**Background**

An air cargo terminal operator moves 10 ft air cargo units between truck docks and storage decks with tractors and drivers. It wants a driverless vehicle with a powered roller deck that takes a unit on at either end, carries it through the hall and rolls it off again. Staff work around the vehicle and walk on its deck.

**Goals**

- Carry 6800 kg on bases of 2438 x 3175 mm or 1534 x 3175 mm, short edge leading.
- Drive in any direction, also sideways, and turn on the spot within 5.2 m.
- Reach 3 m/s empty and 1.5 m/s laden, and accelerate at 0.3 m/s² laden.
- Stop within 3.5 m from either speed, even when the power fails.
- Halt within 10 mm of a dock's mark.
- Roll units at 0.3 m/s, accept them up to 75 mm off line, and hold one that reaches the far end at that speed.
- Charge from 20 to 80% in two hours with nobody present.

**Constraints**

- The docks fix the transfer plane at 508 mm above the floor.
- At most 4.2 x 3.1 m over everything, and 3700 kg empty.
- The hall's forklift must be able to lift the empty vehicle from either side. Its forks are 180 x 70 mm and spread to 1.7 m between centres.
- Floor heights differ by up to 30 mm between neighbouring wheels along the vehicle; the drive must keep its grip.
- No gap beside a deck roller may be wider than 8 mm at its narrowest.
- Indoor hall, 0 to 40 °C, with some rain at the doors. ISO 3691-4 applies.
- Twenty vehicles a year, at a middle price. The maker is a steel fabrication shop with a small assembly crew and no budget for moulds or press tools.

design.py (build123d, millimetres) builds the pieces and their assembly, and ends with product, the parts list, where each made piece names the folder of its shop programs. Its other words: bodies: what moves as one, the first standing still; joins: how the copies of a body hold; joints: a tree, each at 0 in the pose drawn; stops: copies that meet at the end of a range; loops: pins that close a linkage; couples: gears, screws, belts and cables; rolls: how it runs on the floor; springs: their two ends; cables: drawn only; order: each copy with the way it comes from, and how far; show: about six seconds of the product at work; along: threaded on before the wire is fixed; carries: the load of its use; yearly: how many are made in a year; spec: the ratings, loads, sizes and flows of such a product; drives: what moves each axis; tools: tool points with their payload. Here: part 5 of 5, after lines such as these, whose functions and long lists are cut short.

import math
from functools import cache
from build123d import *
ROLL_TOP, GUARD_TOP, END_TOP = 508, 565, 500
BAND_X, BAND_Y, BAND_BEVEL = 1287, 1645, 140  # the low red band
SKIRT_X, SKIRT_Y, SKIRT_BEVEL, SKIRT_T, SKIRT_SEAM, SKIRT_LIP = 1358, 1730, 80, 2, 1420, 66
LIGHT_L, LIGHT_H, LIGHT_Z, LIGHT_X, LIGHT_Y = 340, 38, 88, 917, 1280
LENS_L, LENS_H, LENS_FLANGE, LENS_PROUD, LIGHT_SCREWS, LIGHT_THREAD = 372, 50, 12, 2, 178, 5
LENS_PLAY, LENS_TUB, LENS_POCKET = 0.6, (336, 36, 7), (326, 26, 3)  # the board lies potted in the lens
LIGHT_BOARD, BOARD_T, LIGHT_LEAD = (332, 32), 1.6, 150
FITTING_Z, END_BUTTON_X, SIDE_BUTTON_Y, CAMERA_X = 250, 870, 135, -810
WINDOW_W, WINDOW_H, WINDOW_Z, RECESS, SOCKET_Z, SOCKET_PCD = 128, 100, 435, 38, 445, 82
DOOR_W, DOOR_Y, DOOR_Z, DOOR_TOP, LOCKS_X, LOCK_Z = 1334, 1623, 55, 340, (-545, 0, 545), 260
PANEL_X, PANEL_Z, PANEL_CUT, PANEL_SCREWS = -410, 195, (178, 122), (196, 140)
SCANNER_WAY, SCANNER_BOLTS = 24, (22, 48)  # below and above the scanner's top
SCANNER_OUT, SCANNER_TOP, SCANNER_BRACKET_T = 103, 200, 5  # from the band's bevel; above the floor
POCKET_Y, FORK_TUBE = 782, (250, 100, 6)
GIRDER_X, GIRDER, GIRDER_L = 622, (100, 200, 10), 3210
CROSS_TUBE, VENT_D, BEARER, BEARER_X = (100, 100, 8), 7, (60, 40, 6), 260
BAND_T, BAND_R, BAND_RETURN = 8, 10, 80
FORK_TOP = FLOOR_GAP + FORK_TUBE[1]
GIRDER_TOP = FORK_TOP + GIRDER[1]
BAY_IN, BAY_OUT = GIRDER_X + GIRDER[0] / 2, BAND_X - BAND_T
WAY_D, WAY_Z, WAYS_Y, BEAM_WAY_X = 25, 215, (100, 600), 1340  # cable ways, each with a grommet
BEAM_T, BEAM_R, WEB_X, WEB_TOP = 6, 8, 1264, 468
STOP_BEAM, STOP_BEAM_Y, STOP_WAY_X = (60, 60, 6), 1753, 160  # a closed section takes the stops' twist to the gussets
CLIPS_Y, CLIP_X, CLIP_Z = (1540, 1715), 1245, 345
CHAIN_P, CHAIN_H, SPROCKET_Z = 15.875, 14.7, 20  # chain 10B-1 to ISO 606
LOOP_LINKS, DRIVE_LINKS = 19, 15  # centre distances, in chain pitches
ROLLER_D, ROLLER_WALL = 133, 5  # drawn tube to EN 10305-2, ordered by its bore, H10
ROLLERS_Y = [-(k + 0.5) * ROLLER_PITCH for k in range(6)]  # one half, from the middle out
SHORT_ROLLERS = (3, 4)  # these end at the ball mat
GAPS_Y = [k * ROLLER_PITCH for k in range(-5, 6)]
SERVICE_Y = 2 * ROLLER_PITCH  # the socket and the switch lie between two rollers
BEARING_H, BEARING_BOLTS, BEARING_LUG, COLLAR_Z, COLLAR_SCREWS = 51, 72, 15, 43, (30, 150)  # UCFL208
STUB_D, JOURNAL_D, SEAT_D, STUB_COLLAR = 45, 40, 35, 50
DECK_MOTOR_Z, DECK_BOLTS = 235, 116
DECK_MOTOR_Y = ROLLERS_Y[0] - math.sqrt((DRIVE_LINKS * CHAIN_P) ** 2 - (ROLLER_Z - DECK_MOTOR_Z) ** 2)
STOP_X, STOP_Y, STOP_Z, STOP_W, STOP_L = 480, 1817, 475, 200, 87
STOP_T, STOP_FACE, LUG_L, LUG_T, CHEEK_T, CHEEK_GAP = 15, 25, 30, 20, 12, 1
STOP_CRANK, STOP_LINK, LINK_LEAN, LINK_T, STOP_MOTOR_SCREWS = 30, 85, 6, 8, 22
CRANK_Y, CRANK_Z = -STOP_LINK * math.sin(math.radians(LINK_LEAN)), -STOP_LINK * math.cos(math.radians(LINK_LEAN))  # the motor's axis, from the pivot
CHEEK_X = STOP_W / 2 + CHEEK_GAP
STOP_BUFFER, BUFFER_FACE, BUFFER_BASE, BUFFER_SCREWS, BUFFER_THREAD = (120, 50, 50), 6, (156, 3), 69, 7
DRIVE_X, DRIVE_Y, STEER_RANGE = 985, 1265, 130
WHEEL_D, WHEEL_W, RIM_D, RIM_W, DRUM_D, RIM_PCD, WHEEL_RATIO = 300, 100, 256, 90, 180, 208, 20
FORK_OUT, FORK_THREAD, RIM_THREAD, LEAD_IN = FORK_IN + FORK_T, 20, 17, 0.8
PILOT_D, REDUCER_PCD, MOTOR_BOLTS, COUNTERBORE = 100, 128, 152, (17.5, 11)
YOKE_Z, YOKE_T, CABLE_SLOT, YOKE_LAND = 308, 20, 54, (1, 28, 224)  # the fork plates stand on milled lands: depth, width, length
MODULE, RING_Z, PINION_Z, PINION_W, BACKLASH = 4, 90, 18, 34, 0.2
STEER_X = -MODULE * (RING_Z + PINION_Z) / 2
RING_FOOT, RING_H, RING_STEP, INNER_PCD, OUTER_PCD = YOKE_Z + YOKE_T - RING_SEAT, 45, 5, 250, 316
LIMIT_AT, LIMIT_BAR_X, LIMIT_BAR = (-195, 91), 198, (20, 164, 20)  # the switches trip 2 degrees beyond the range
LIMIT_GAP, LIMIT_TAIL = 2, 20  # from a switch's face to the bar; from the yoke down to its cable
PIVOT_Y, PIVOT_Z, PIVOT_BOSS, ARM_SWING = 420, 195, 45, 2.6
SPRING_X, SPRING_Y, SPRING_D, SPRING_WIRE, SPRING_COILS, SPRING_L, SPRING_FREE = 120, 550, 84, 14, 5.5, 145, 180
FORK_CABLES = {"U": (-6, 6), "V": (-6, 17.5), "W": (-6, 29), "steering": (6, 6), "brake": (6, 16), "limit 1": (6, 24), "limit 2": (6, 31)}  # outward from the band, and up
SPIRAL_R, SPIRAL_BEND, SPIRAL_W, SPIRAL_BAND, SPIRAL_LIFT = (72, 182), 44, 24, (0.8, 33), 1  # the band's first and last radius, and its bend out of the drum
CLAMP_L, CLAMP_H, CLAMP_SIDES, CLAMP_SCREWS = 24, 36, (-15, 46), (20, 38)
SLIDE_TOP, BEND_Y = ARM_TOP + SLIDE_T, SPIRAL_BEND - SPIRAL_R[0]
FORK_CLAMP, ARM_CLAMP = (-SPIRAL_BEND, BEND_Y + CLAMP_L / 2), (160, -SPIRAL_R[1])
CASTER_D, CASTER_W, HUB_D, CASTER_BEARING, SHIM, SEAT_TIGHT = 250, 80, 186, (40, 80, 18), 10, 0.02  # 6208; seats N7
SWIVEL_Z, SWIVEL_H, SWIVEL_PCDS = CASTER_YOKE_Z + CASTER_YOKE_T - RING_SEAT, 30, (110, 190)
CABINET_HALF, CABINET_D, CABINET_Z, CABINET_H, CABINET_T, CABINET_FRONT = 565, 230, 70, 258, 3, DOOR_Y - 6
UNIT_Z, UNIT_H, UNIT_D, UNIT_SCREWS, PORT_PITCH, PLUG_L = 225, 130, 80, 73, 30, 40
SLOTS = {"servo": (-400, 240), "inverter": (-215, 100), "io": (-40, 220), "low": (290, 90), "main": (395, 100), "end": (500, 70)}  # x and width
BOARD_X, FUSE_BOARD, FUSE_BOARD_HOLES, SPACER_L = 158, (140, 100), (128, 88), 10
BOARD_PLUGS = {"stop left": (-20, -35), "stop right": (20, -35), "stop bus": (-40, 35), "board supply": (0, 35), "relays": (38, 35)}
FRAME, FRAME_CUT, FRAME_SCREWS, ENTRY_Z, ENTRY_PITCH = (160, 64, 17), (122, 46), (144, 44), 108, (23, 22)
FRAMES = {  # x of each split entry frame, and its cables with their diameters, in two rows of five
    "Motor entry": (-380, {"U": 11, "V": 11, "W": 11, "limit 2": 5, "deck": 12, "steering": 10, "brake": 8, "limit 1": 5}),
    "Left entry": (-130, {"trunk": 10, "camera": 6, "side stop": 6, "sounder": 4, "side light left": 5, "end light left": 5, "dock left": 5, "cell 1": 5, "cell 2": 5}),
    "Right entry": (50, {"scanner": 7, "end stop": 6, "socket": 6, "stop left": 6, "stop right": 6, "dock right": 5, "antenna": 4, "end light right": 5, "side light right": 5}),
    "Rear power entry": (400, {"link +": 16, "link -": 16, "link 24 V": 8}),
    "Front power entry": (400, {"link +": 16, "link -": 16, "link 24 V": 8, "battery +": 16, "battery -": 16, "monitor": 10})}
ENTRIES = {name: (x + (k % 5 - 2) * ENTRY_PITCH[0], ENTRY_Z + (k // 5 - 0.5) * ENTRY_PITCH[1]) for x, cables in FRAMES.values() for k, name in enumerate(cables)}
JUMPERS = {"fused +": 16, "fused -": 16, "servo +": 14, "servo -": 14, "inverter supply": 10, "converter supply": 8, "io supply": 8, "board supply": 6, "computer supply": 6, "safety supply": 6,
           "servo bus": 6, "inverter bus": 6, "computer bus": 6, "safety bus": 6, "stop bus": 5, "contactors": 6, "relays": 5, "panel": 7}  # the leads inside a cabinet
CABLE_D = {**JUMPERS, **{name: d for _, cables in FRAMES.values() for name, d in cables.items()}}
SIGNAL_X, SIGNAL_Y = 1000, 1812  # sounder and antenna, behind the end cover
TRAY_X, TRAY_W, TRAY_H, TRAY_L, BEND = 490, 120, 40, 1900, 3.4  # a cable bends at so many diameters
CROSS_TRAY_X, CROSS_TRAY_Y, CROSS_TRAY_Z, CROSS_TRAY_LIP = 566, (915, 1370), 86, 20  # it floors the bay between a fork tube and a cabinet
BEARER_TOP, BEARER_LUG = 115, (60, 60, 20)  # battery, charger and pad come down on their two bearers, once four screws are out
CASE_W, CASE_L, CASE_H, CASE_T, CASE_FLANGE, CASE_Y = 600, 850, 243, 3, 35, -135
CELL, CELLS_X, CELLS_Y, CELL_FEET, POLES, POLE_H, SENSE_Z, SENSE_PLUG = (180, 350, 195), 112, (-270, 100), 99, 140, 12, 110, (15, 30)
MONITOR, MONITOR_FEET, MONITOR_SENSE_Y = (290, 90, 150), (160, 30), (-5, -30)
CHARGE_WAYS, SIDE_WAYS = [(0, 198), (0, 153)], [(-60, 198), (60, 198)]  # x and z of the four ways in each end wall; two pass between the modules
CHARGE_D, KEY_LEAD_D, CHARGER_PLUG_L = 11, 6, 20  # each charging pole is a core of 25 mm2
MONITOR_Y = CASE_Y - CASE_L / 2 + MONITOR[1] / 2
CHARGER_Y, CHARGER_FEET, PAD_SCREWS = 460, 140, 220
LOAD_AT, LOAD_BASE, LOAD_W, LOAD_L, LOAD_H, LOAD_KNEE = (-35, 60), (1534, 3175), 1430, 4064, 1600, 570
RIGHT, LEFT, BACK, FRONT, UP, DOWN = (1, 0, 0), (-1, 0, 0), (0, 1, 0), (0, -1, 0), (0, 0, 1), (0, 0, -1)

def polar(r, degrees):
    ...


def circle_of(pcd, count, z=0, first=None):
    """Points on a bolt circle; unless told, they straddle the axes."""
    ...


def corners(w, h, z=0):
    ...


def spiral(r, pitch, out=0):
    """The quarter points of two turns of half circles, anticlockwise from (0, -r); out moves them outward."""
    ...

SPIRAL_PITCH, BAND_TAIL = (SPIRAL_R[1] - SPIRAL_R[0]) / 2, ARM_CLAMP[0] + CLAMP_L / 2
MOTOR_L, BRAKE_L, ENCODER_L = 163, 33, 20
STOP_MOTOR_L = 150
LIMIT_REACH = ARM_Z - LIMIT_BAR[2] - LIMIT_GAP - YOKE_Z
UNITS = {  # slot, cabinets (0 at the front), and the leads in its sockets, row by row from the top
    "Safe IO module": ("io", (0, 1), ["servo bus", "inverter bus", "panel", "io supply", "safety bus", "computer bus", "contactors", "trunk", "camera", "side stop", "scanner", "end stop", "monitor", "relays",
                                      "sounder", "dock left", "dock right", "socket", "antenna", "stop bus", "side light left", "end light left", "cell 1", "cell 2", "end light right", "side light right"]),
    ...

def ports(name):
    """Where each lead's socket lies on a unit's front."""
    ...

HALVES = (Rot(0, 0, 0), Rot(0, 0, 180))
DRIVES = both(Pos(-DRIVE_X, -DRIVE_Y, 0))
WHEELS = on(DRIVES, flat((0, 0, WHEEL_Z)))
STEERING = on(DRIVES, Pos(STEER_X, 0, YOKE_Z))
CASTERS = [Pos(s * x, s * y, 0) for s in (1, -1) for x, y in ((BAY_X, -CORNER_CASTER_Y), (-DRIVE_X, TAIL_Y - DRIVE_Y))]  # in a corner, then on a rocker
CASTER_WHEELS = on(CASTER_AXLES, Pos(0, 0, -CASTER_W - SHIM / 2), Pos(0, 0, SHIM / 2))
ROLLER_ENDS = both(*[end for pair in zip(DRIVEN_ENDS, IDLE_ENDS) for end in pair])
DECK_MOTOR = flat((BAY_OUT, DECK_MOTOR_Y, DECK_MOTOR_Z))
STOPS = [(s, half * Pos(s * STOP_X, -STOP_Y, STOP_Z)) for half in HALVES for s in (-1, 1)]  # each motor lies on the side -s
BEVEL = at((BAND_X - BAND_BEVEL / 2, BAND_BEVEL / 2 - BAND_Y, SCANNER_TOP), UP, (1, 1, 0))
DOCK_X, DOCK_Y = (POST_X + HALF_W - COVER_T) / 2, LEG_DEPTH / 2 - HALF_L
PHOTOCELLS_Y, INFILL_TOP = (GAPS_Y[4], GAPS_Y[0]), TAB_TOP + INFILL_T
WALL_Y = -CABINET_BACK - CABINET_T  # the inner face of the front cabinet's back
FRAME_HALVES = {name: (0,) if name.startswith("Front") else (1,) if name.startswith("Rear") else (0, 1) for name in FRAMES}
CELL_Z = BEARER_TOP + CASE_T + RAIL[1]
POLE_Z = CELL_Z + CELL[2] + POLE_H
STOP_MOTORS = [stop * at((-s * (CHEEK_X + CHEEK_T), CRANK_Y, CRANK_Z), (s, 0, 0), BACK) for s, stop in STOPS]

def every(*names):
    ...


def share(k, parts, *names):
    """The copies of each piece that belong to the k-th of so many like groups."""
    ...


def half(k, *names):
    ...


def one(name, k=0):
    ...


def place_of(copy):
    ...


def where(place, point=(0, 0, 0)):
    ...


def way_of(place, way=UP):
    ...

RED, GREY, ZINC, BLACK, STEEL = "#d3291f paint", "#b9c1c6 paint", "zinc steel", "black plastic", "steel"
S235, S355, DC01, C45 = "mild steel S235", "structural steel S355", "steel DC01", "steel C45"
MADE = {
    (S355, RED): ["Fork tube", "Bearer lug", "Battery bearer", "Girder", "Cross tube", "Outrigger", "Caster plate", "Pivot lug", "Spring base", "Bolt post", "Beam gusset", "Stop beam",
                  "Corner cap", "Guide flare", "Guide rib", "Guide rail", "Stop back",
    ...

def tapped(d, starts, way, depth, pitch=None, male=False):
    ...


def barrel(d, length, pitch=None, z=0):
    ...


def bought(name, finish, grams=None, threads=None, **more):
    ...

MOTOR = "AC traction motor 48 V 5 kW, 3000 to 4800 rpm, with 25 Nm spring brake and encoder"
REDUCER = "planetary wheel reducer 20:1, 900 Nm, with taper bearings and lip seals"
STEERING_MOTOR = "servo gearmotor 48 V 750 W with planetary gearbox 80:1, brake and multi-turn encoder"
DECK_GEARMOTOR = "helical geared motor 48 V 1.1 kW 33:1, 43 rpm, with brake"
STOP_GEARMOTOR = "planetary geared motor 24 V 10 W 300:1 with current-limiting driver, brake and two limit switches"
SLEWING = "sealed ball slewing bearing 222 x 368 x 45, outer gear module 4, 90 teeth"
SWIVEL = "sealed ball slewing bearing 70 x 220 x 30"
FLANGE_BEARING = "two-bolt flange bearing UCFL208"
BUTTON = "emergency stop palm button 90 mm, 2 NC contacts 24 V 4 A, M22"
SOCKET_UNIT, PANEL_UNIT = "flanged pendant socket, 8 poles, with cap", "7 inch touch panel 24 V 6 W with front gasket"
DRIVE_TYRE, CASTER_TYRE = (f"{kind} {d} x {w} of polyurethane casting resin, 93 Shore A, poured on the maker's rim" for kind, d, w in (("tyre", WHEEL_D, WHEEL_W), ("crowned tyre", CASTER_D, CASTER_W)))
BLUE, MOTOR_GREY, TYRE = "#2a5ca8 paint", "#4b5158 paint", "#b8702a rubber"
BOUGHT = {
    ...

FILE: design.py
    "Bearing insert": bought(FLANGE_BEARING, STEEL, 500, [thread for a in COLLAR_SCREWS for thread in tapped(8, [(*polar(JOURNAL_D / 2, a), COLLAR_Z)], (*polar(1, a), 0), 6.5)]),
    "Double sprocket": bought("double sprocket 10B-1, 20 hardened teeth, bore 35 with keyway", "blackened steel", material=C45),
    "Drive sprocket": bought("sprocket 10B-1, 20 hardened teeth, bore 35 with keyway", "blackened steel", material=C45),
    "Chain loop": bought(f"roller chain 10B-1, {2 * LOOP_LINKS + SPROCKET_Z} links", STEEL, 870),
    "Drive chain": bought(f"roller chain 10B-1, {2 * DRIVE_LINKS + SPROCKET_Z} links", STEEL, 750),
    "Deck gearmotor": bought(DECK_GEARMOTOR, MOTOR_GREY, 36000, tapped(10, corners(DECK_BOLTS, DECK_BOLTS), DOWN, 14)),
    "Deck shaft": bought(DECK_GEARMOTOR, STEEL, 1100),
    "Ball unit": bought("flanged drop-in ball transfer unit, 38 mm ball, 3 kN", "stainless steel", 700),
    "Photocell": bought("M18 photoelectric sensor 24 V", BLACK, 60, barrel(18, 45, 1)),
    "Stop buffer": bought("buffer rail {} x {} x {} of cellular polyurethane, 650 kg/m3, with steel base and steel face".format(*STOP_BUFFER), "black rubber", 660, material="polyurethane rubber"),
    "Stop gearmotor": bought(STOP_GEARMOTOR, MOTOR_GREY, 1300), "Stop shaft": bought(STOP_GEARMOTOR, STEEL, 110),
    "Slewing gear": bought(SLEWING, STEEL, 11300, tapped(10, circle_of(OUTER_PCD, 8, RING_H), DOWN, RING_H - RING_STEP)),
    "Slewing inner": bought(SLEWING, STEEL, 7500, tapped(10, circle_of(INNER_PCD, 8), UP, RING_H - RING_STEP)),
    "Limit switch": bought("M12 inductive limit switch 24 V, range 4 mm", "nickel", 40, barrel(12, LIMIT_REACH, 1)),
    "Steering gearmotor": bought(STEERING_MOTOR, MOTOR_GREY, 7800), "Steering shaft": bought(STEERING_MOTOR, STEEL, 600),
    "Reducer spindle": bought(REDUCER, MOTOR_GREY, 8000, tapped(10, circle_of(REDUCER_PCD, 6), DOWN, 22)),
    "Reducer drum": bought(REDUCER, MOTOR_GREY, 15000), "Sun shaft": bought(REDUCER, STEEL, 700),
    "Traction stator": bought(MOTOR, MOTOR_GREY, 21000), "Traction rotor": bought(MOTOR, STEEL, 8500),
    "Traction brake": bought(MOTOR, ZINC, 3500), "Traction encoder": bought(MOTOR, BLACK, 200),
    "Drive tyre": bought(DRIVE_TYRE, TYRE, 2200, material="polyurethane rubber"), "Caster tyre": bought(CASTER_TYRE, TYRE, 2000, material="polyurethane rubber"),
    "Light potting": bought("polyurethane potting resin, poured", BLACK, 70, material="polyurethane"),
    "Cable clip": bought("self-adhesive cable clip, polyamide", BLACK, 3),
    "Cable clamp": bought("split cable clamp, polyamide with rubber inserts", BLACK, 60),
    "Cable guide": bought("split cable clamp, polyamide with smooth inserts", BLACK, 60),  # it grips the band, and lets the two rows of cables slide their 14 each way
    "Sounder": bought("warning sounder 24 V 90 dB, M22", BLACK, 45, barrel(22, 20, 1.5)),
    "Antenna": bought("WiFi client with puck antenna, PoE 3 W, M22", BLACK, 70, barrel(22, 20, 1.5)),
    **{name: bought(f"rubber grommet for a {WAY_D} hole in a wall of {wall}", "black rubber", material="rubber")
       for name, wall in (("Beam grommet", BEAM_T), ("Band grommet", BAND_T), ("Girder grommet", GIRDER[2]))},
    **dict.fromkeys(("Support inner ring", "Support outer ring"), bought("ball bearing 6210-2RS C3", STEEL, 230)),
    **dict.fromkeys(("Caster inner ring", "Caster outer ring"), bought("ball bearing 6208-2RS", STEEL, 185)),
    "Swivel outer": bought(SWIVEL, STEEL, 4500, tapped(12, circle_of(SWIVEL_PCDS[1], 4, SWIVEL_H), DOWN, SWIVEL_H - RING_STEP)),
    "Swivel inner": bought(SWIVEL, STEEL, 2800),
    "Door lock": bought("square-key door lock M6 with sealing washer", BLACK, 30, barrel(6, 8, z=CABINET_FRONT - DOOR_Y)),
    "Panel frame": bought(PANEL_UNIT, "#59626e plastic", 700, tapped(4, corners(*PANEL_SCREWS), UP, 8)),
    "Panel screen": bought(PANEL_UNIT, "#b9c8e6 plastic", 80),
    "Scanner": bought("safety laser scanner 275 degrees, 24 V 7 W", BLACK, 1150, tapped(6, [(x, 0, 0) for x in (-25, 25)], DOWN, 12)),
    "Button collar": bought(BUTTON, "#d9a318 plastic", 110, barrel(22, 20, 1.5)), "Stop button": bought(BUTTON, "#c4301c plastic", 60),
    "Camera": bought("360 degree pan-tilt-zoom dome camera, PoE 8 W, M50", BLACK, 450, barrel(50, 20, 1.5)),
    "Socket flange": bought(SOCKET_UNIT, "aluminium", 330), "Socket cap": bought(SOCKET_UNIT, BLACK, 40),
    "Rotary switch": bought("rotary key switch 60 V 2 A, M22", "#5a1410 plastic", 120, barrel(22, 20, 1.5)),
    "Dock sensor": bought("optical docking sensor 24 V", "#9aa0a4 plastic", 70, tapped(4, [(0, y, 0) for y in (-12, 12)], UP, 10)),
    "Servo drive": bought("twin-channel servo drive 48 V, 250 A and 40 A peak, with safe torque off, brake outputs, through-wall heat sink and sealed fan", "aluminium", 5800),
    "Deck inverter": bought("inverter 48 V 60 A with safe torque off, brake output and through-wall heat sink", "aluminium", 1800),
    "Safe IO module": bought("safe input and output module 24 V with PoE network switch", "#e3c21c plastic", 1200),
    "DC converter": bought("DC converter 48 V to 24 V 20 A with fused outputs and through-wall heat sink", "aluminium", 1600),
    "Contactor pair": bought("two main contactors 48 V 300 A with precharge, 24 V coils and branch fuses of 200, 50 and 15 A", BLACK, 2200),
    "Main fuse": bought("main fuse 48 V 300 A with isolator", BLACK, 1100),
    "Safety controller": bought("safety controller 24 V, PL e", "#e3c21c plastic", 800),
    "Link fuse block": bought("fuse block 48 V, 200 A and 50 A, with four fused 24 V outlets", BLACK, 900),
    "Navigation computer": bought("fanless navigation computer 24 V 40 W with through-wall heat sink", MOTOR_GREY, 1900),
    **{name: bought(f"split cable entry frame {FRAME[0]} x {FRAME[1]}, IP54, with strain relief and slit rubber grommets for {len(cables)} cables", BLACK, 130) for name, (_, cables) in FRAMES.items()},
    "Board spacer": bought("hexagon spacer M3 x 10, male and female", "brass", 2, barrel(3, 4) + tapped(3, [(0, 0, SPACER_L)], DOWN, 7)),
    "Battery module": bought("lithium-ion (LiFePO4) module 12.8 V 220 Ah with cell protection, thermistors and a sense plug", "#27507c plastic", 20000, tapped(8, [(0, s * POLES, CELL[2] + POLE_H) for s in (-1, 1)], DOWN, POLE_H)),
    "Cable lug": bought("crimp cable lug 70 mm2 M8", "tin", 45, material="copper"),
    "Battery monitor": bought("battery management unit 48 V 400 A with power relay, key input, main fuse, 125 A charging fuse and sealed plugs", BLACK, 4500),
    "Gland": bought("cable gland M25 x 1.5", BLACK, 25, barrel(25, 12, 1.5)),
    "Breather": bought("breather plug M25 x 1.5", BLACK, 15, barrel(25, 12, 1.5)),
    "Charger": bought("inductive charger electronics 48 V 90 A", "aluminium", 12000),
    "Charging pad": bought("inductive receiver coil 5 kW, potted", BLACK, 11000),
    "Container": bought("ALF air cargo container, empty", "#8f969c paint", 160000, material="aluminium 6061-T6", prop=True)}
PIECES = {**{name: {"folder": name.lower().replace(" ", "_"), "material": material, "finish": finish} for (material, finish), names in MADE.items() for name in names}, **BOUGHT}
PIECES["Cable band"]["flexible"] = True

BODIES, JOINS, JOINTS, COUPLES, LOOPS, STOPPED, SPRINGS, MOTORS = {"chassis": []}, [], [], [], [], [], [], []


def join(kind, firsts, seconds):
    """Joins each of the first copies to each of the second."""
    JOINS.extend([a, b, kind] for a in firsts for b in seconds)


def pair(kind, firsts, seconds):
    """Joins the copies of two lists one to one."""
    JOINS.extend([a, b, kind] for a, b in zip(firsts, seconds, strict=True))


def hinge(name, parent, copies, point, axis, body=None, **more):
    BODIES[body or name] = copies
    JOINTS.append({"name": name, "type": "hinge", "on": parent, "moves": body or name, "at": point, "axis": list(axis), **more})


def put(copies, way=UP, travel=600):
    return [{"put": list(copies), "from": list(way), "travel": travel}]


def poured(copies):
    return [{"put": list(copies), "in_place": "poured"}]


def axial(copies, travel=60, sign=1):
    """Each copy comes in along its own axis."""
    ways = {}
    for copy in copies:
        ways.setdefault(tuple(way_of(place_of(copy), (0, 0, sign))), []).append(copy)
    return [step for way, some in ways.items() for step in put(some, way, travel)]


def group(name, steps, way=UP, travel=600, path=None):
    return [{"group": name, "steps": steps}, {"put": ["@" + name], "path": path} if path else put(["@" + name], way, travel)[0]]


# The welded chassis (MAG fillet welds), painted before anything else goes on.
# The threads for whatever spans two of its members (infills, mats, bearers, trays, cabinets, skirts) are drilled and tapped after welding, through templates.
WELDING = put(every("Fork tube")) + put(every("Bearer lug")) + put(every("Girder")) + put(every("Cross tube")) + put(every("Outrigger"))
WELDING += put(every("Side plate")) + put(every("Scanner corner", "Drive corner")) + put(every("Caster plate")) + put(every("Pivot lug", "Beam gusset"))  # a rocker's four lugs are set on one mandrel
WELDING += put(every("Spring base")) + put(every("Bolt post")) + put([guide for k in (0, 1) for guide in half(k, "Spring guide")[:2]])
WELDING += axial(every("Side bracket", "Front bracket"), 150) + put(every("Side beam"))
WELDING += [step for k in (0, 1) for step in put(half(k, "Guide rib"), way_of(HALVES[k], RIGHT), 120)]  # set against a dummy rail
join("weld", every("Fork tube"), every("Girder", "Side plate"))
join("weld", every("Cross tube"), every("Girder"))
for k in (0, 1):
    girder, far_girder, front = half(k, "Girder"), half(1 - k, "Girder"), way_of(HALVES[k], FRONT)
    scanner_corner, drive_corner, side_plate = half(k, "Scanner corner"), half(k, "Drive corner"), half(k, "Side plate")
    join("weld", half(k, "Outrigger"), girder + side_plate)
    join("weld", scanner_corner, half(k, "Fork tube") + girder + side_plate + half(k, "Side beam"))
    join("weld", drive_corner, half(k, "Fork tube") + half(1 - k, "Girder", "Side plate", "Side beam"))
    join("weld", girder, half(k, "Caster plate", "Deck carrier"))
    join("weld", half(k, "Caster plate"), scanner_corner)
    join("weld", half(k, "Fork tube"), half(k, "Bearer lug", "Pivot lug", "Spring base"))
    join("weld", half(k, "Side beam"), side_plate + every("End beam") + half(k, "Right post") + half(1 - k, "Left post"))
    pair("weld", half(k, "Side bracket"), side_plate * 2 + scanner_corner * 2 + side_plate * 2 + half(1 - k, "Drive corner") * 2)
    pair("weld", half(k, "Front bracket"), drive_corner + scanner_corner)
    join("weld", half(k, "End beam"), half(k, "Stop beam", "Stop cheek", "Stop back", "Beam gusset"))
    join("weld", half(k, "Stop beam"), half(k, "Stop cheek", "Beam gusset"))
    join("weld", half(k, "Bolt post"), half(k, "Spring base"))
    pair("weld", half(k, "Beam gusset") * 2, far_girder + girder + drive_corner + scanner_corner)
    join("weld", half(k, "Side beam"), half(k, "Corner cap", "Guide rib"))
    pair("weld", half(k, "Corner cap", "Guide flare"), (half(k, "Right post") + half(1 - k, "Left post")) * 2)
    pair("weld", half(k, "Corner cap") * 2, half(k, "Guide flare") + half(k, "Guide rib")[-2:])
    WELDING += group(f"end beam {k + 1}", put(half(k, "End beam")) + put(half(k, "Stop beam"), way_of(HALVES[k], BACK), 100) + put(half(k, "Stop cheek")) + put(half(k, "Stop back", "Stop block")), front, 300)
    WELDING += put(half(k, "Right post", "Left post"), front, 200)
WELDING += put(every("Deck carrier", "Corner cap")) + put(every("Guide flare"))

# Casters
CASTER_WORK = []
for k, caster in enumerate(CASTERS):
    of = lambda *names: share(k, 4, *names)
    fork = f"caster {k + 1}"
    hinge(fork, f"arm {k // 2 + 1}" if k % 2 else "chassis", of("Swivel inner", "Swivel screw", "Caster yoke", "Caster leg", "Caster axle", "Axle ring", "Wheel spacer", "Hub spacer", "Caster inner ring"), where(caster, (0, 0, SWIVEL_Z + SWIVEL_H / 2)), UP)
    join("weld", of("Caster yoke"), of("Caster leg"))
    join("snap", of("Axle ring"), of("Caster axle"))
    steps = put(of("Caster yoke")) + put(of("Caster leg"), DOWN, 200)
    for j in (2 * k, 2 * k + 1):
        part = lambda *names: share(j, 8, *names)
        hinge(f"caster wheel {j + 1}", fork, part("Caster hub", "Caster tyre", "Caster outer ring"), where(CASTER_WHEELS[j], (0, 0, CASTER_W / 2)), LEFT)
        join("press", part("Caster hub"), part("Caster outer ring"))
        join("glue", part("Caster tyre"), part("Caster hub"))  # cast on to the primed hub
        left, right = zip(part("Caster inner ring"), part("Caster outer ring"))
        steps += group(f"wheel {j + 1}", put(part("Caster hub")) + poured(part("Caster tyre")) + put(left, LEFT, 40) + put(part("Hub spacer"), RIGHT, 100) + put(right, RIGHT, 40), DOWN, 300)
    steps += put(of("Wheel spacer"), DOWN, 200) + put(of("Caster axle"), LEFT, 250) + put(of("Axle ring"), RIGHT, 20) + put(of("Swivel outer", "Swivel inner"), UP, 60) + axial(of("Swivel screw"))
    CASTER_WORK.append(group(fork, steps, DOWN, 400) + axial(of("Caster screw")))

# Rockers and steered drive units
RUNNING_GEAR = []
for k, frame in enumerate(DRIVES):
    of = lambda *names: half(k, *names)
    n, inward, outward, axle = k + 1, way_of(frame, RIGHT), way_of(frame, LEFT), where(WHEELS[k])
    arm, fork, guides, buffers, clamps = f"arm {n}", f"fork {n}", of("Spring guide"), of("Rocker buffer"), [of(name) + share(j, 4, "Clamp screw") for j, name in enumerate(("Cable clamp", "Cable guide"), 2 * k)]
    rocker = of("Arm plate", "Arm rib", "Tail plate", "Seat bar", "Limit bar", "Pivot bush", "Slewing gear", "Outer ring screw", "Slide sheet", "Sheet screw",
                "Cable band", "Lid spacer", "Spiral lid", "Cable fence", "Spiral lid screw") + guides[2:] + clamps[1]
    hinge(f"suspension {n}", "chassis", rocker + share(2 * k + 1, 4, "Swivel outer", "Caster screw"), where(frame, (0, PIVOT_Y, PIVOT_Z)), inward, arm,
          range=[-ARM_SWING, ARM_SWING])  # it leaves 0 only where the floor is uneven
    hinge(f"steering {n}", arm, of("Slewing inner", "Inner ring screw", "Yoke", "Fork screw", "Limit switch", "Steering gearmotor", "Steering screw", "Motor plate", "Bearing plate", "Reducer spindle",
                                   "Reducer screw", "Support outer ring", "Traction stator", "Traction brake", "Traction encoder", "Motor screw", "Fork dowel",
                                   "Clamp post", "Cable drum", "Drum insert", "Drum sleeve", "Drum screw") + clamps[0],
          where(frame, (0, 0, RING_FOOT + RING_H / 2)), UP, fork, range=[-STEER_RANGE, STEER_RANGE])
    hinge(f"pinion {n}", fork, of("Steering shaft", "Steering pinion", "Pinion key", "Pinion ring"), where(STEERING[k]), UP)
    hinge(f"traction {n}", fork, of("Reducer drum", "Wheel rim", "Drive tyre", "Rim bolt", "Support inner ring"), axle, LEFT, f"drive wheel {n}")
    hinge(f"rotor {n}", fork, of("Traction rotor", "Sun shaft"), axle, LEFT)
    COUPLES += [{"follows": f"pinion {n}", "drive": f"steering {n}", "ratio": RING_Z / PINION_Z, "between": of("Steering pinion", "Slewing gear")},
                {"follows": f"rotor {n}", "drive": f"traction {n}", "ratio": -WHEEL_RATIO, "between": of("Sun shaft", "Reducer drum"), "unit": True}]
    STOPPED += [{"joint": f"suspension {n}", "at": -ARM_SWING, "between": [guides[2], buffers[0]]}, {"joint": f"suspension {n}", "at": ARM_SWING, "between": of("Seat bar", "Rebound buffer")}]
    SPRINGS += [{"copy": copy, "from": ["chassis", where(place_of(copy))], "to": [arm, where(place_of(copy), (0, 0, SPRING_L))]} for copy in of("Spring")]
    band_z = SLIDE_TOP + SPIRAL_LIFT + SPIRAL_BAND[1] / 2
    SPRINGS.append({"copy": one("Cable band", k), "from": [fork, where(frame, (-SPIRAL_BEND, BEND_Y + CLAMP_L, band_z))], "to": [arm, where(frame, (BAND_TAIL, -SPIRAL_R[1], band_z))]})
    MOTORS += [{"joint": f"steering {n}", "by": of("Steering gearmotor", "Steering shaft"), "rated": 750, "peak": 1100, "speed": 45, "brake": True},  # 2.4 N m x 400, less the gears' losses
               {"joint": f"traction {n}", "by": of("Traction stator", "Traction rotor"), "rated": 296, "peak": 600, "speed": 1146, "brake": True}]  # 15.9 N m x 20, less the gears' losses; 3 m/s with field weakening
    join("weld", of("Arm rib"), of("Arm plate", "Tail plate", "Seat bar"))
    join("weld", of("Arm plate"), of("Limit bar"))
    pair("press", of("Pivot bush"), of("Arm rib"))
    pair("weld", guides, of("Spring base") * 2 + of("Seat bar") * 2)
    pair("glue", buffers + of("Rebound buffer"), guides[:2] + of("Rocker washer"))
    join("weld", of("Cable fence"), of("Spiral lid"))  # stitched from outside
    join("press", of("Drum insert", "Drum sleeve"), of("Cable drum"))
    pair("press", of("Fork dowel"), of("Bearing plate") * 2 + of("Motor plate") * 2)
    join("glue", of("Drive tyre"), of("Wheel rim"))  # cast on to the primed rim
    join("press", of("Support inner ring"), of("Reducer drum"))
    join("snap", of("Pinion ring"), of("Steering shaft"))
    steps = put(of("Arm plate")) + put(of("Arm rib")) + put(of("Limit bar"), DOWN, 60) + put(of("Tail plate", "Seat bar"), DOWN, 200) + axial(guides[2:]) + axial(of("Pivot bush"), 30, -1)
    RUNNING_GEAR += put(buffers) + put(of("Spring")) + group(arm, steps) + group(f"washer {n}", put(of("Rocker washer")) + put(of("Rebound buffer"), DOWN, 30))
    RUNNING_GEAR += axial(of("Rocker bolt"), 80)  # it draws the rocker down on its springs, and is tightened on its post; the rocker is then tilted until the pins go in
    RUNNING_GEAR += axial(of("Pivot pin"), 80, -1) + axial(of("Pin screw", "Grease nipple"), 30) + CASTER_WORK[2 * k] + CASTER_WORK[2 * k + 1]
    steps = put(of("Reducer spindle", "Reducer drum", "Sun shaft")) + group(f"rim {n}", put(of("Wheel rim")) + poured(of("Drive tyre")), inward, 150) + axial(of("Rim bolt"))
    steps += put(of("Motor plate"), inward, 60) + axial(of("Reducer screw")) + put(of("Traction stator", "Traction rotor", "Traction brake", "Traction encoder"), inward, 100) + axial(of("Motor screw"))
    steps += group(f"support {n}", put(of("Bearing plate")) + put(of("Support inner ring", "Support outer ring"), inward, 40), outward, 60)
    top = put(of("Yoke")) + put(of("Slewing gear", "Slewing inner"), UP, 80) + axial(of("Inner ring screw")) + put(of("Steering gearmotor", "Steering shaft"), DOWN, 100) + axial(of("Steering screw"))
    top += [{"put": of("Pinion key"), "path": [way_of(frame, (6, 0, 0)), [0, 0, 60]]}] + put(of("Steering pinion"), UP, 60) + put(of("Pinion ring"), UP, 20) + axial(of("Limit switch"))
    steps += put(of("Fork dowel"), UP, 40) + group(f"yoke {n}", top + axial(of("Clamp post")), UP, 100) + axial(of("Fork screw"))
    RUNNING_GEAR += group(fork, steps, DOWN, 450) + axial(of("Outer ring screw")) + put(of("Slide sheet")) + axial(of("Sheet screw"))
    RUNNING_GEAR += group(f"drum {n}", put(of("Cable drum")) + axial(of("Drum insert", "Drum sleeve"), 50)) + axial(of("Drum screw", "Lid spacer"))
    RUNNING_GEAR += put(of("Cable clamp", "Cable guide")) + [{"put": of("Cable band"), "in_place": "wound"}] + axial(of("Clamp screw"), 90)
    RUNNING_GEAR += group(f"spiral lid {n}", put(of("Spiral lid")) + put(of("Cable fence"), DOWN, 60)) + axial(of("Spiral lid screw"))

# Supply, controls, lights and scanners
join("weld", every("Battery case"), every("Case wall", "Module rail", "Case bush"))
join("glue", every("Lid gasket"), every("Battery lid"))
case = put(every("Battery case")) + put(every("Module rail", "Case bush")) + axial(every("Case wall")) + axial(every("Gland", "Breather")) + axial(every("Gland nut"), 20)
cradle = put(every("Battery bearer")) + put(every("Charging pad"), DOWN, 100) + axial(every("Pad screw")) + put(every("Charger")) + axial(every("Charger bolt")) + group("case", case) + axial(every("Case bolt"))
cradle += [{"put": every("Battery monitor"), "path": [[0, PLUG_L + 5, 0], [0, 0, 400]]}] + axial(every("Monitor screw")) + put(every("Battery module")) + axial(every("Module screw"))
cradle += put(every("Short busbar", "Long busbar", "Cable lug"), UP, 100) + axial(every("Pole bolt"))
cradle += group("lid", put(every("Battery lid")) + put(every("Lid gasket"), DOWN, 20), UP, 300) + axial(every("Lid screw"))
ELECTRICS = [{"put": half(k, "Cable tray"), "path": [[0, 0, 5], [0, 2800, 0]]} for k in (0, 1)] + axial(every("Tray screw"), 15)
ELECTRICS += group("battery", cradle, DOWN, 400) + axial(every("Bearer screw"), 100)
for k in (0, 1):
    of = lambda *names: half(k, *names)
    front = way_of(HALVES[k], FRONT)
    join("weld", of("Cabinet shell"), of("Cabinet floor", "Cabinet bush", "Lock bush"))
    pair("weld", of("Door pin"), of("Cabinet floor") * 2 + of("Cabinet shell") * 2)
    steps = put(of("Cabinet floor")) + put(of("Cabinet shell")) + axial(of("Door pin", "Lock bush"), 20) + axial(of("Cabinet bush"), 20, -1)
    steps += put([one(name, halves.index(k)) for name, halves in FRAME_HALVES.items() if k in halves], front, 300) + axial(of("Frame screw"), 30)
    for name, (slot, halves, _) in UNITS.items():
        if k in halves:  # two units go in beside a lock's tab, and are then pushed along the wall
            moves = [(0, -20, 0), ({"io": -100, "end": -20}[slot], 0, 0), (0, -300, 0)] if slot in ("io", "end") else [(0, -350, 0)]
            steps += [{"put": [one(name, halves.index(k))], "path": [way_of(HALVES[k], move) for move in moves]}]
    steps += axial(of("Unit screw"), 15)
    steps += axial(of("Board spacer"), 15) + put(of("Fuse board"), front, 300) + axial(of("Board screw"), 15)
    ELECTRICS += group(f"cabinet {k + 1}", steps, path=[[0, 0, 1], way_of(HALVES[k], (0, -108, 0)), [0, 0, -15], way_of(HALVES[k], (0, -400, 0))]) + axial(of("Cabinet bolt"))
    ELECTRICS += group(f"scanner {k + 1}", put(of("Scanner bracket")) + put(of("Scanner"), DOWN, 60) + axial(of("Scanner screw")), way_of(HALVES[k] * BEVEL, FRONT), 40) + axial(of("Bracket bolt"), 20)
    ELECTRICS += axial(of("Sounder", "Antenna"), 40) + [{"put": of("Signal nut"), "path": [[0, 0, 30], way_of(HALVES[k], (0, 100, 0)), [0, 0, 250]]}]
    ELECTRICS += [{"put": [copy], "path": [way_of(place_of(copy), (0, 0, 2)), way_of(HALVES[k], (s * 90, 0, 0))]} for s, copy in zip((-1, 1), of("Dock sensor"))] + axial(of("Sensor screw"), 20)
ELECTRICS += put(every("Cross tray"), DOWN, 200) + axial(every("Cross tray bolt"), 30)
for k in (0, 1):
    join("glue", half(k, "Cable clip"), half(k, "Side beam"))
LIGHTING = axial(every("Beam grommet", "Band grommet", "Girder grommet"), 20) + axial(every("Cable clip"), 80)
for lens, board, potting in zip(every("Light lens"), every("Light board"), every("Light potting")):
    join("glue", [potting], [lens, board])
    LIGHTING += group(lens.lower(), put([lens]) + axial([board], 20, -1) + poured([potting]), way_of(place_of(lens), DOWN), 20)
LIGHTING += axial(every("Light screw"), 20)

# Plate stops
STOP_WORK = []
for k, (s, stop) in enumerate(STOPS):
    of = lambda *names: share(k, 4, *names)
    n, axis, pins = k + 1, way_of(stop, RIGHT), of("Link pin")
    hinge(f"stop {n}", "chassis", of("Stop shaft", "Stop crank", "Crank set screw") + pins[1:], where(STOP_MOTORS[k]), axis, f"stop crank {n}", range=[0, 90])
    hinge(f"stop plate {n}", "chassis", of("Stop plate", "Stop lug", "Stop buffer", "Buffer screw", "Stop pin") + pins[:1], where(stop), axis)
    hinge(f"stop link {n}", f"stop crank {n}", of("Stop link"), where(place_of(pins[1]), (0, 0, LINK_T / 2)), axis)
    LOOPS.append({"between": [f"stop link {n}", f"stop plate {n}"], "at": where(place_of(pins[0]), (0, 0, LINK_T / 2)), "axis": axis})
    STOPPED += [{"joint": f"stop {n}", "at": angle, "between": of("Stop plate") + [bar]} for angle, bar in ((90, one("Stop back", k)), (0, of("Stop block")[0]))]
    join("weld", of("Stop back"), of("Stop cheek"))  # bevelled, welded through and dressed, so that no bead stands in the lugs' way
    pair("weld", of("Stop block"), of("Stop cheek"))
    MOTORS.append({"joint": f"stop {n}", "by": of("Stop gearmotor", "Stop shaft"), "rated": 4, "peak": 7, "speed": 60, "brake": True})  # 74 N at the plate's tip; it moves only while the scanners see nobody
    join("weld", of("Stop plate"), of("Stop lug"))
    pair("press", of("Stop bush"), of("Stop cheek"))
    in_beam = lambda copies, *first: [{"put": copies, "path": [*first, way_of(stop, (0, 150, 0)), [0, 0, 250]]}]  # through the end beam's open side
    each = lambda copies, travel: [step for copy in copies for step in in_beam([copy], way_of(place_of(copy), (0, 0, travel)))]
    over_beam = lambda copy, z: [0, 0, round(z - where(place_of(copy))[2], 3)]
    STOP_WORK += each(of("Stop bush"), 20) + in_beam(of("Stop gearmotor", "Stop shaft"), way_of(stop, (-40 * s, 0, 0)), [0, 0, 50])
    for screw in of("Stop motor screw"):
        STOP_WORK += in_beam([screw], way_of(place_of(screw), (0, 0, STOP_MOTOR_L + 20)), over_beam(screw, 440))
    STOP_WORK += put(of("Stop crank"), way_of(stop, (s, 0, 0)), 30) + axial(of("Crank set screw"), 15)
    steps = put(of("Stop plate")) + put(of("Stop lug"), DOWN, 80) + put(of("Stop link"), DOWN, 60) + axial(pins[:1], 25) + put(of("Stop buffer"), way_of(stop, BACK), 90) + axial(of("Buffer screw"))
    STOP_WORK += group(f"stop {n}", steps, UP, 200) + each(of("Stop pin"), 40) + in_beam(pins[1:], way_of(place_of(pins[1]), (0, 0, 35)), over_beam(pins[1], 415))

# Roller deck
DECK, CHAINS = [], []

for k in (0, 1):
    n, outward = k + 1, way_of(HALVES[k], RIGHT)
    keys, rings, sprockets, loops, nuts = (half(k, name) for name in ("Sprocket key", "Sprocket ring", "Double sprocket", "Chain loop", "Guide nut"))
    long_tubes, short_tubes = iter(half(k, "Roller tube")), iter(half(k, "Short roller tube"))
    hinge(f"deck {n}", "chassis", half(k, "Deck shaft", "Drive sprocket") + keys[-1:] + rings[-1:], where(HALVES[k] * DECK_MOTOR), LEFT, f"deck shaft {n}")
    MOTORS.append({"joint": f"deck {n}", "by": half(k, "Deck gearmotor", "Deck shaft"), "rated": 230, "peak": 400, "speed": 258, "brake": True})  # 0.3 m/s at the rollers
    pair("snap", rings, half(k, "Drive stub", "Deck shaft"))
    DECK += [{"put": half(k, "Deck gearmotor", "Deck shaft"), "path": [way_of(HALVES[k], (-85, 0, 0)), [0, 0, -400]]}] + axial(half(k, "Gearmotor bolt"), 30)
    for j in range(len(ROLLERS_Y)):
        of = lambda *names: share(6 * k + j, 12, *names)
        name, tube, stubs = f"roller {6 * k + j + 1}", [next(short_tubes if j in SHORT_ROLLERS else long_tubes)], of("Drive stub", "Idle stub")
        hinge(name, "chassis", tube + stubs + of("Roller disc", "Bearing insert", "Collar screw", "Double sprocket") + [keys[j], rings[j]], where(place_of(tube[0])), LEFT)
        COUPLES.append({"follows": name, "drive": f"roller {6 * k + j}" if j else f"deck {n}", "between": [sprockets[j], sprockets[j - 1] if j else one("Drive sprocket", k)], "belt": loops[j - 1] if j else one("Drive chain", k)})
        discs = of("Roller disc")
        join("weld", tube, discs[::2])
        pair("weld", stubs * 2, discs[::2] + discs[1::2])
        steps = put(tube)
        for stub, outer, inner in zip(stubs, discs[::2], discs[1::2]):
            steps += group(stub.lower(), put([stub]) + axial([inner], 40) + axial([outer], 200, -1), way_of(place_of(stub)), 200)
        for stub, housing, insert in zip(stubs, of("Flange housing"), of("Bearing insert")):
            steps += put([housing, insert], way_of(place_of(stub)), 160)
        DECK += group(name, steps + axial(of("Collar screw"), 15), UP, 200)
    CHAINS += put(half(k, "Guide rail"), UP, 200) + axial(half(k, "Guide bolt")) + axial([nut for nut in nuts if nut != nuts[-2]], 80)
    CHAINS += [{"put": [nuts[-2]], "path": [way_of(HALVES[k], move) for move in ((-32, 0, 0), (0, -100, 0), (0, 0, 200))]}]  # this one lies beside the rocker
    CHAINS += axial(keys, 20) + put(sprockets + half(k, "Drive sprocket"), outward, 80) + put(rings, outward, 20)
    CHAINS += [{"put": [copy], "in_place": "wound"} for copy in loops + half(k, "Drive chain")]
DECK += axial(every("Bearing bolt"), 50) + [{"put": [nut], "path": [way_of(place_of(nut), (0, 0, 20)), [0, 0, 200]]} for nut in every("Bearing nut")]

# The cargo rides on the rollers, and leaves over either end
BODIES["cargo"] = every("Container")
JOINTS.append({"name": "transfer", "type": "slide", "on": "chassis", "moves": "cargo", "at": [*LOAD_AT, ROLL_TOP], "axis": list(BACK), "range": [-3600, 3600], "loose": True})  # the rollers drive it by friction, on to a dock's own rollers

# Skin
SKIN = []
join("glue", every("Panel screen"), every("Panel frame"))
for k in (0, 1):
    of = lambda *names: half(k, *names)
    front, right = way_of(HALVES[k], FRONT), way_of(HALVES[k], RIGHT)
    for sheet, cell, nut in zip(of("Sensor infill", "Short sensor infill"), of("Photocell"), of("Photocell nut")):
        SKIN += group(sheet.lower(), put([sheet]) + axial([cell]) + axial([nut]), UP, 200)
    join("rests", of("Ball unit"), of("Ball mat"))
    SKIN += put(of("Short infill", "Ball mat"), UP, 200) + axial(of("Ball unit"))
    leaf = [one("Panel door" if k else "Door")]
    join("weld", of("Door hook"), leaf)
    join("glue", of("Door gasket"), leaf)
    panel = put(every("Panel frame"), front, 60) + put(every("Panel screen"), front, 20) + axial(every("Panel screw"), 20) if k else []
    SKIN += group(f"door {k + 1}", put(leaf) + put(of("Door hook"), way_of(HALVES[k], BACK), 60) + axial(of("Door gasket")) + panel,
                  path=[way_of(HALVES[k], move) for move in ((0, 0, 10), (0, -70, 0), (0, 0, -30), (0, -400, 0))]) + axial(of("Door lock"), 30)
    for skirt, button, path in ((of("Scanner skirt"), 2 * k, [(0, -25, 0), (12, 0, 0), (0, 0, -300)]), (of("Button skirt"), 2 * k + 1, [(300, 0, 0)])):
        steps = put(skirt) + axial([one("Button collar", button), one("Stop button", button)]) + axial([one("Button nut", button)])
        SKIN += group(skirt[0].lower(), steps, path=[way_of(HALVES[k], move) for move in path])
    SKIN += group(f"camera skirt {k + 1}", put(of("Camera skirt")) + axial(of("Camera")) + axial(of("Camera nut")), DOWN, 300) + put(of("Side skirt"), right, 80)
    join("weld", of("Middle cover"), of("Switch recess"))
    steps = put(of("Middle cover")) + axial(of("Switch recess"), 60, -1) + axial(of("Rotary switch"), 80) + axial(of("Switch nut")) + axial(of("Socket flange", "Socket cap")) + axial(of("Socket screw"), 30) + axial(of("Socket nut"), 20)
    SKIN += group(f"middle cover {k + 1}", steps, right, 150) + put(of("Outer cover"), right, 100) + [{"put": of("End cover"), "path": [[0, 0, 34], way_of(HALVES[k], (0, -250, 0))]}]
    covers = of("Outer cover")
    pair("glue", of("Bumper", "Short bumper"), covers[:1] + of("Middle cover") + covers[1:] + of("End cover") * 3)
SKIN += put(every("Infill"), UP, 200) + put(every("End guard"), UP, 200) + axial(every("Infill screw", "Guard screw", "Mat screw", "Skirt screw", "Cover screw"), 30) + axial(every("Bumper", "Short bumper"))

ORDER = WELDING + LIGHTING + RUNNING_GEAR + ELECTRICS + STOP_WORK + DECK + CHAINS + SKIN + put(every("Container"))

# They are tied to trays, cross trays and walls every 200 mm; their ties and sleeves are left out
CABLES = []
ORANGE, GREEN, YELLOW, RED_CORE, BLACK_CORE = "orange rubber", "green rubber", "yellow rubber", "red rubber", "black rubber"


def stations(d, points, bodies=()):
    """Places and headings along corner points, with bends of three diameters and more. The first points ride on the named bodies."""
    points = [Vector(p) for p in points]
    riders = [*bodies, *["chassis"] * (len(points) - len(bodies))]
    ways = [(b - a).normalized() for a, b in zip(points, points[1:])]
    found = [(riders[0], points[0], ways[0])]
    for body, corner, before, after in zip(riders[1:], points[1:], ways, ways[1:]):
        lead = max(BEND * d * math.tan(math.radians(before.get_angle(after)) / 2), d)
        found += [(body, corner - before * lead, before), (body, corner + after * lead, after)]
    return found + [(riders[-1], points[-1], ways[-1])]


def lay(d, run, finish, halves=(0, 1)):
    for k in halves:
        CABLES.append({"d": d, "finish": finish, "through": [[body if body == "chassis" else f"{body} {k + 1}", where(HALVES[k], p), way_of(HALVES[k], w)] for body, p, w in run]})


def cable(d, points, finish=BLACK_CORE, halves=(0, 1)):
    lay(d, stations(d, points), finish, halves)


def plugs(lead, k=0):
    """The backs of a lead's plugs in a cabinet, on its units and its fuse board."""
    found = [(SLOTS[slot][0] + ports(name)[lead][0], WALL_Y - UNIT_D - PLUG_L, UNIT_Z + ports(name)[lead][1]) for name, (slot, halves, leads) in UNITS.items() if k in halves and lead in leads]
    return found + [(BOARD_X + x, WALL_Y - SPACER_L - BOARD_T, UNIT_Z + z) for name, (x, z) in BOARD_PLUGS.items() if name == lead]


def before_plug(lead, plug):
    """Where a lead turns towards its plug; the leads of the upper rows pass in front of those below."""
    return WALL_Y - UNIT_D - PLUG_L - BEND * CABLE_D[lead] - 1 - (plug[2] - UNIT_Z + 1.5 * PORT_PITCH) / 5


def inlet(lead, y, k=0):
    """From behind the cabinet through its entry frame, and round to its plug."""
    (x, z), (plug,) = ENTRIES[lead], plugs(lead, k)
    out = before_plug(lead, plug)
    return [(x, y, z), (x, out, z), (plug[0], out, plug[2]), plug]


def feed(lead, points, finish=BLACK_CORE, lane=None, **more):
    """A device's cable to its cabinet; it drops behind the cabinet at the y of its last point, or at lane."""
    cable(CABLE_D[lead], points + inlet(lead, lane or points[-1][1]), finish, **more)


def from_fork(lead, points, finish):
    """Up through the slewing ring to the drum's clamp, twice round the steering axis beside the band, and out through the rocker's guide and the deck carrier.

    Between clamp and guide 1.6 m of it only bend: at full lock the spiral has 1.6 or 2.4 turns. The bow beyond the guide takes up its sliding and the rocker's swing."""
    d, (out, up) = CABLE_D[lead], FORK_CABLES[lead]
    x, y, z, lane, window = FORK_CLAMP[0] - out, ARM_CLAMP[1] - out, SLIDE_TOP + up, 286 + out, DRIVE_Y - GAPS_Y[-2] - out
    origin, turns = Vector(-DRIVE_X, -DRIVE_Y, 0), spiral(SPIRAL_R[0], SPIRAL_PITCH, out)
    rise = [*points, (x, points[-1][1], z), (x, BEND_Y, z)]
    run = stations(d, [origin + Vector(p) for p in rise], ["fork"] * len(rise))
    run += [("arm" if k else "fork", origin + turns[k] + Vector(0, 0, z), Vector(polar(1, 90 * k))) for k in range(8)]
    leave = [origin + Vector(p) for p in ((0, y, z), (lane, y, z), (lane, window, z), (ENTRIES[lead][0] + DRIVE_X, window, z))]
    lay(d, run + stations(d, leave + inlet(lead, leave[-1].Y), ["arm"] * 2), finish)


for lead, y, rise in (("U", 18, [(30, 18, 325), (0, 34, 345)]), ("V", 6, [(40, 6, 335), (5, 34, 362)]), ("W", -6, [(50, -6, 340), (10, 34, 380)]), ("brake", -18, [(20, -18, 325), (-30, 20, 345)])):
    from_fork(lead, [(FORK_OUT + MOTOR_L - 60, y, 272), (112, y, 272), *rise], GREEN if lead == "brake" else ORANGE)
from_fork("steering", [(STEER_X + 62, 0, 123), (-114, 0, 123), (-114, 0, 255), (-70, 0, 310), (-50, 30, 345)], ORANGE)
for lead, s, rise in (("limit 1", -1, (-62, 12, 350)), ("limit 2", 1, (-58, 36, 350))):
    from_fork(lead, [(LIMIT_AT[0], s * LIMIT_AT[1], YOKE_Z - LIMIT_TAIL), (LIMIT_AT[0], s * LIMIT_AT[1], 252), (-125, s * 14, 252), (-72, s * 14, 320), rise], YELLOW)


def under_girder(name, points, s, track, finish=BLACK_CORE):
    """From a corner well, along the underside of a girder and across behind the cabinet."""
    x, lane, z = s * (GIRDER_X - 25 + 12 * track), -1340 + 12 * track, points[-1][2]
    feed(name, [*points, (x, points[-1][1], z), (x, lane, z), (ENTRIES[name][0] + s * 70, lane, z)], finish)


TRAY_Z, TRAY_END, BAY_FLOOR = FORK_TOP + SKIRT_T + 9, -TRAY_L / 2 - 10, CROSS_TRAY_Z + SKIRT_T


def along_tray(name, points, s, x, lane, over, finish=BLACK_CORE):
    """From a side well, through a girder, along a tray, and through the cross tray over the cables that lie there."""
    y, z, entry = points[-1][1], BAY_FLOOR + over, ENTRIES[name][0]
    feed(name, [*points, (s * x, y, WAY_Z), (s * x, y - 110, TRAY_Z), (s * x, TRAY_END, TRAY_Z), (s * x, lane, z), (entry, lane, z), (entry, -1210, z)], finish, -1270)


LIGHT_BACK = BAND_T + LENS_FLANGE - LENS_TUB[2] + BOARD_T
for s, side in ((-1, "left"), (1, "right")):
    x, y = s * (LIGHT_X - LIGHT_LEAD), LIGHT_LEAD - LIGHT_Y
    under_girder(f"end light {side}", [(x, LIGHT_BACK - BAND_Y, LIGHT_Z), (x, -1535, LIGHT_Z), (s * 700, -1535, 122)], s, 3)
    under_girder(f"side light {side}", [(s * (BAND_X - LIGHT_BACK), y, LIGHT_Z), (s * 1248, y, LIGHT_Z), (s * 1248, -935, 112)], s, 4)
    under_girder(f"dock {side}", [(s * (DOCK_X - 15), DOCK_Y, 250), (s * CLIP_X, DOCK_Y, 250), (s * CLIP_X, -1745, 250), (s * CLIP_X, -1745, CLIP_Z), (s * CLIP_X, -1512, CLIP_Z),
                                  (s * CLIP_X, -1512, 132), (s * 1130, -1605, 132), (s * 800, -1605, 132), (s * 735, -1550, 132)], s, 0)
    x, y, z = s * STOP_WAY_X, CRANK_Y - STOP_Y, STOP_Z + CRANK_Z
    feed(f"stop {side}", [(s * (STOP_X - CHEEK_X - CHEEK_T - STOP_MOTOR_L), y, z), (x, y, z), (x, -1670, 358), (x, -1560, 358), (ENTRIES[f"stop {side}"][0], -1270, 358)])
for name, x, y, s in (("camera", CAMERA_X, 40 - SKIRT_Y, -1), ("end stop", END_BUTTON_X, 45 - SKIRT_Y, 1)):
    under_girder(name, [(x, y, FITTING_Z), (x, -1590, FITTING_Z), (x, -1590, 122), (s * 735, -1545, 122)], s, 1, GREEN if s < 0 else YELLOW)
under_girder("scanner", [where(BEVEL, (0, 60 - SCANNER_OUT, -SCANNER_WAY)), where(BEVEL, (0, 50, -SCANNER_WAY)), (1090, -1592, 150), (760, -1592, 150), (725, -1530, 132)], 1, 2, GREEN)
along_tray("deck", [(BAY_OUT - 275, DECK_MOTOR_Y + 125, DECK_MOTOR_Z), (BAY_OUT - 275, -WAYS_Y[0], DECK_MOTOR_Z), (800, -WAYS_Y[0], WAY_Z)], 1, 510, -1060, 23, ORANGE)
along_tray("side stop", [(45 - SKIRT_X, -SIDE_BUTTON_Y, FITTING_Z), (-1220, -SIDE_BUTTON_Y, FITTING_Z), (-1130, -WAYS_Y[0], WAY_Z)], -1, 510, -1085, 44, YELLOW)
along_tray("socket", [(BEAM_WAY_X, -WAYS_Y[1], SOCKET_Z - 25), (BEAM_WAY_X, -WAYS_Y[1], WAY_Z)], 1, 528, -1080, 24)
PLUG_Y, ON_TUBE_Y = MONITOR_Y - MONITOR[1] / 2 - PLUG_L, 90 - POCKET_Y
from_key = [(-1304, -SERVICE_Y, WINDOW_Z - 11), (-1304, -SERVICE_Y, 385), (-BEAM_WAY_X, -WAYS_Y[1], 360), (-BEAM_WAY_X, -WAYS_Y[1], WAY_Z),
            (-1260, -WAYS_Y[1], WAY_Z), (-1235, -630, 160), (-735, -630, 160), (-695, -WAYS_Y[1], WAY_Z), (-492, -WAYS_Y[1], WAY_Z)]
for s, tray in ((-1, []), (1, [(492, 490, TRAY_Z), (492, -520, TRAY_Z), (492, -610, 200)])):  # the two key switches are joined in series in one plug of the monitor
    z = FORK_TOP + KEY_LEAD_D / 2
    on_tube = [(s * 400, ON_TUBE_Y, 195), (s * 330, ON_TUBE_Y, z), (s * 4, ON_TUBE_Y, z), (s * 4, PLUG_Y, CHARGE_WAYS[1][1])]
    cable(KEY_LEAD_D, [(-s * x, -s * y, z) for x, y, z in from_key] + tray + on_tube, BLACK_CORE, [0])
for name, s in (("sounder", -1), ("antenna", 1)):
    drop = [(-SIGNAL_Y, GIRDER_TOP + 24), (-SIGNAL_Y, 400), (-1765, 400), (-1745, 345), (-1618, 345), (-1618, 138)]
    under_girder(name, [*[(s * SIGNAL_X, y, z) for y, z in drop], (s * 790, -1618, 138), (s * 770, -1545, 138)], s, 5)
feed("cell 1", [(0, PHOTOCELLS_Y[0], INFILL_TOP - 45), (0, PHOTOCELLS_Y[0], 380), (-380, PHOTOCELLS_Y[0], 380), (-380, PHOTOCELLS_Y[0], 205), (-380, -560, 205), (ENTRIES["cell 1"][0], -1180, 205)])
feed("cell 2", [(0, PHOTOCELLS_Y[1], INFILL_TOP - 45), (0, PHOTOCELLS_Y[1], 350), (ENTRIES["cell 2"][0], -1270, 350)])
for name, (x, z), down, lane, finish in (("battery -", SIDE_WAYS[1], -1010, -1090, BLACK_CORE), ("battery +", CHARGE_WAYS[0], -1010, -1112, RED_CORE), ("monitor", SIDE_WAYS[0], -1195, -1245, GREEN)):
    r, entry = CABLE_D[name] / 2, ENTRIES[name][0]  # over the fork tube and down into the cross tray
    over_tube = [(x, PLUG_Y, z), (x, ON_TUBE_Y + 30, z), (x, -POCKET_Y, FORK_TOP + r), (x, -CROSS_TRAY_Y[0], FORK_TOP + r)]
    feed(name, [*over_tube, (x, down, BAY_FLOOR + r), (x, lane, BAY_FLOOR + r), (entry - 100, lane, BAY_FLOOR + r), (entry, lane, ENTRIES[name][1])], finish, -1320, halves=[0])
for s, finish in ((-1, BLACK_CORE), (1, RED_CORE)):
    cable(16, [(s * CELLS_X, CELLS_Y[0] - POLES - 45, POLE_Z), (s * CELLS_X, MONITOR_Y, POLE_Z), (s * CELLS_X, MONITOR_Y, BEARER_TOP + CASE_T + MONITOR[2])], finish, [0])
    for y, port, lane in zip(CELLS_Y, MONITOR_SENSE_Y, (255, 272)):  # the modules' sense leads
        sense = [(CELLS_X + CELL[0] / 2 + SENSE_PLUG[1], y), (lane, y), (lane, MONITOR_Y + port), (MONITOR[0] / 2 + SENSE_PLUG[1], MONITOR_Y + port)]
        cable(5, [(s * a, b, CELL_Z + SENSE_Z) for a, b in sense], GREEN, [0])
for (x, z), finish in zip(CHARGE_WAYS, (RED_CORE, BLACK_CORE)):
    cable(CHARGE_D, [(x, CHARGER_Y - 90 - CHARGER_PLUG_L, z), (x, MONITOR_Y + MONITOR[1] / 2 + PLUG_L, z)], finish, [0])
cable(14, [(0, CHARGER_Y, BEARER_TOP - BEARER[1]), (0, CHARGER_Y, BEARER_TOP)], ORANGE, [0])


def link_end(name, x, lane, over, k):
    """From the end of a tray through the cross tray to a cabinet: straight on, or across in a lane. Link - rises over link + at the turn."""
    (entry, low), z = ENTRIES[name], BAY_FLOOR + CABLE_D[name] / 2 + over
    across = [(x, -1035, z), (x, lane, z), (entry - math.copysign(170, entry - x), lane, z), (entry, lane, z + 20 * (name == "link -")), (entry, lane - 90, z + 20 * (name == "link -"))]
    return [(x, TRAY_END, TRAY_Z), *(across if abs(entry - x) > 200 else [(entry, -1230, low)]), *inlet(name, -1320, k)]


for name, x, front, rear, finish in (("link +", 445, (0, 0), (-1125, 0), RED_CORE), ("link -", 468, (0, 0), (-1147, 0), BLACK_CORE),
                                     ("trunk", -460, (-1180, 0), (-1103, 30), GREEN), ("link 24 V", -442, (-1160, 0), (0, 0), RED_CORE)):  # from cabinet to cabinet
    cable(CABLE_D[name], link_end(name, x, *front, 0)[::-1] + [(-a, -b, c) for a, b, c in link_end(name, -x, *rear, 1)], finish, [0])
for k in (0, 1):
    for lead, d in JUMPERS.items():
        ends = plugs(lead, k)
        finish = RED_CORE if "+" in lead or "supply" in lead else BLACK_CORE if "-" in lead else GREEN if lead in ("computer bus", "stop bus") else YELLOW
        if len(ends) == 2:
            out = min(before_plug(lead, end) for end in ends)
            cable(d, [ends[0], *[(x, out, z) for x, _, z in ends], ends[1]], finish, [k])
(port,) = plugs("panel", 1)
bight = [(PANEL_X + 88, 165), (-215, 165), (-215, 77), (215, 77), (215, 128), (port[0], 128), (port[0], port[2])]
cable(CABLE_D["panel"], [*[(x, 20 - DOOR_Y, z) for x, z in bight], port], GREEN, [1])  # 1.1 m lie untied behind the door, so that it lifts off and is set down with its panel plugged in

ROLLER_TURN = 360 / (math.pi * ROLLER_D)  # degrees of the rollers for each mm of the cargo


def all_of(name, count, value):
    return {f"{name} {k + 1}": value for k in range(count)}


product = {
    "name": "Air cargo container AGV, 10 ft, with powered roller deck",
    "yearly": 20,
    "pieces": PIECES,
    "bodies": BODIES,
    "joins": JOINS,
    "joints": JOINTS,
    "stops": STOPPED,
    "loops": LOOPS,
    "couples": COUPLES,
    "springs": SPRINGS,
    "drives": MOTORS,
    "rolls": {"along": list(BACK), "wheels": [[f"traction {k + 1}", one("Drive tyre", k)] for k in range(2)] + [[f"caster wheel {k + 1}", one("Caster tyre", k)] for k in range(8)]},
    "tools": [{"on": "Infill-2", "at": [0, 0, ROLL_TOP], "payload_kg": 6800}],
    "carries": [{"on": every("Roller tube", "Short roller tube"), "newtons": 66700}],
    # The supply floats: neither pole touches the chassis, and at 48 V nothing needs an earth wire.
    # The drives, the converter and the computer give their heat to fins outside the cabinets; some 95 W stay inside and warm the air by 15 K.
    # 48 V, 220 Ah, 300 A: modules > monitor and its relay > main fuse > two contactors in series > front drives, and by the link to the rear fuse block and drives (70 mm2).
    #   Each module reports its cells' voltages and temperatures to the monitor by a sense lead, and the monitor to the front IO module.
    #   The two key switches lie in series on the monitor's key input, which the modules feed through a fuse. With either key off, the controls get 10 s to stop and shut down;
    #   then the monitor opens its relay, everything outside the battery case is dead, and the monitor sleeps on less than 1 mA until both keys are on.
    # 48 V, 90 A: charging pad > charger > two cores of 25 mm2, each with its own gland and plugs, which warm by 15 K > the monitor's 125 A fuse.
    # 24 V, 20 A: converter, fed ahead of the contactors > front IO module and fuse board, and by "link 24 V" and the rear fuse block to the safety controller, computer, rear IO module and fuse board.
    # Servo drive, one for each drive unit: traction motor by U, V, W (25 mm2, 120 A rated, 250 A peak); its brake and encoder by "brake";
    #   steering motor with brake and encoder by "steering" (4 mm2, 40 A peak); the limit switches by "limit 1" and "limit 2"; its own fan.
    # Deck inverter, one for each half of the deck: gearmotor and brake by "deck" (6 mm2, 30 A).
    # Fuse board, 24 V: two force-guided relays in series > two fuses of 2 A > two stop gearmotors (1 A peak; their CAN bus, for command and limit switches, runs in the same cable).
    #   Two safe outputs of the IO module hold the relays on by "relays", and an input reads their NC contacts.
    # IO module: scanner, camera, two stop buttons, pendant socket, two dock sensors, sounder, WiFi client; the touch panel at the rear;
    #   four light strips, each on two protected outputs (green and red, 0.1 A each): green to drive, flashing on the side to which it sets off, red when stopped or faulted.
    #   The "trunk" joins the two modules; the safety controller and the computer hang on the rear one, and each drive's "bus" lead carries its safe torque off.
    # A stop button or a scanner field opens both channels. The relays drop at once, so the plate stops stand on their brakes; the drives brake both wheels alike
    #   on a monitored ramp (SS1), and then the safety controller takes their torque off, drops both contactors and lets the brakes close.
    #   Without power each spring brake gives 500 N m, or 3.3 kN at the tyre, which grips with 3.9 kN empty and 10 kN laden. Laden, the speed is held to 1.5 m/s; empty, to 2.5 m/s until measured stops stay within 3.5 m.
    "cables": CABLES,
    "order": ORDER,
    "show": [
        {"light": True, "seconds": 0.3},
        {"move": all_of("stop", 4, 90), "seconds": 0.8},
        {"move": {"roll": -1500}, "seconds": 1.6},
        {"move": {**all_of("steering", 2, 90), **all_of("caster", 4, 90)}, "seconds": 1},
        {"move": {**all_of("steering", 2, 0), **all_of("caster", 4, 0)}, "seconds": 0.8},
        {"move": all_of("stop", 4, 0), "seconds": 0.7},
        {"move": {**all_of("deck", 2, round(-1200 * ROLLER_TURN)), "transfer": -1200}, "seconds": 1.8}],
    "spec": {"size": [2790, 3790, 570], "grams": 3300000, "volts": 48, "watts": 12200},
}
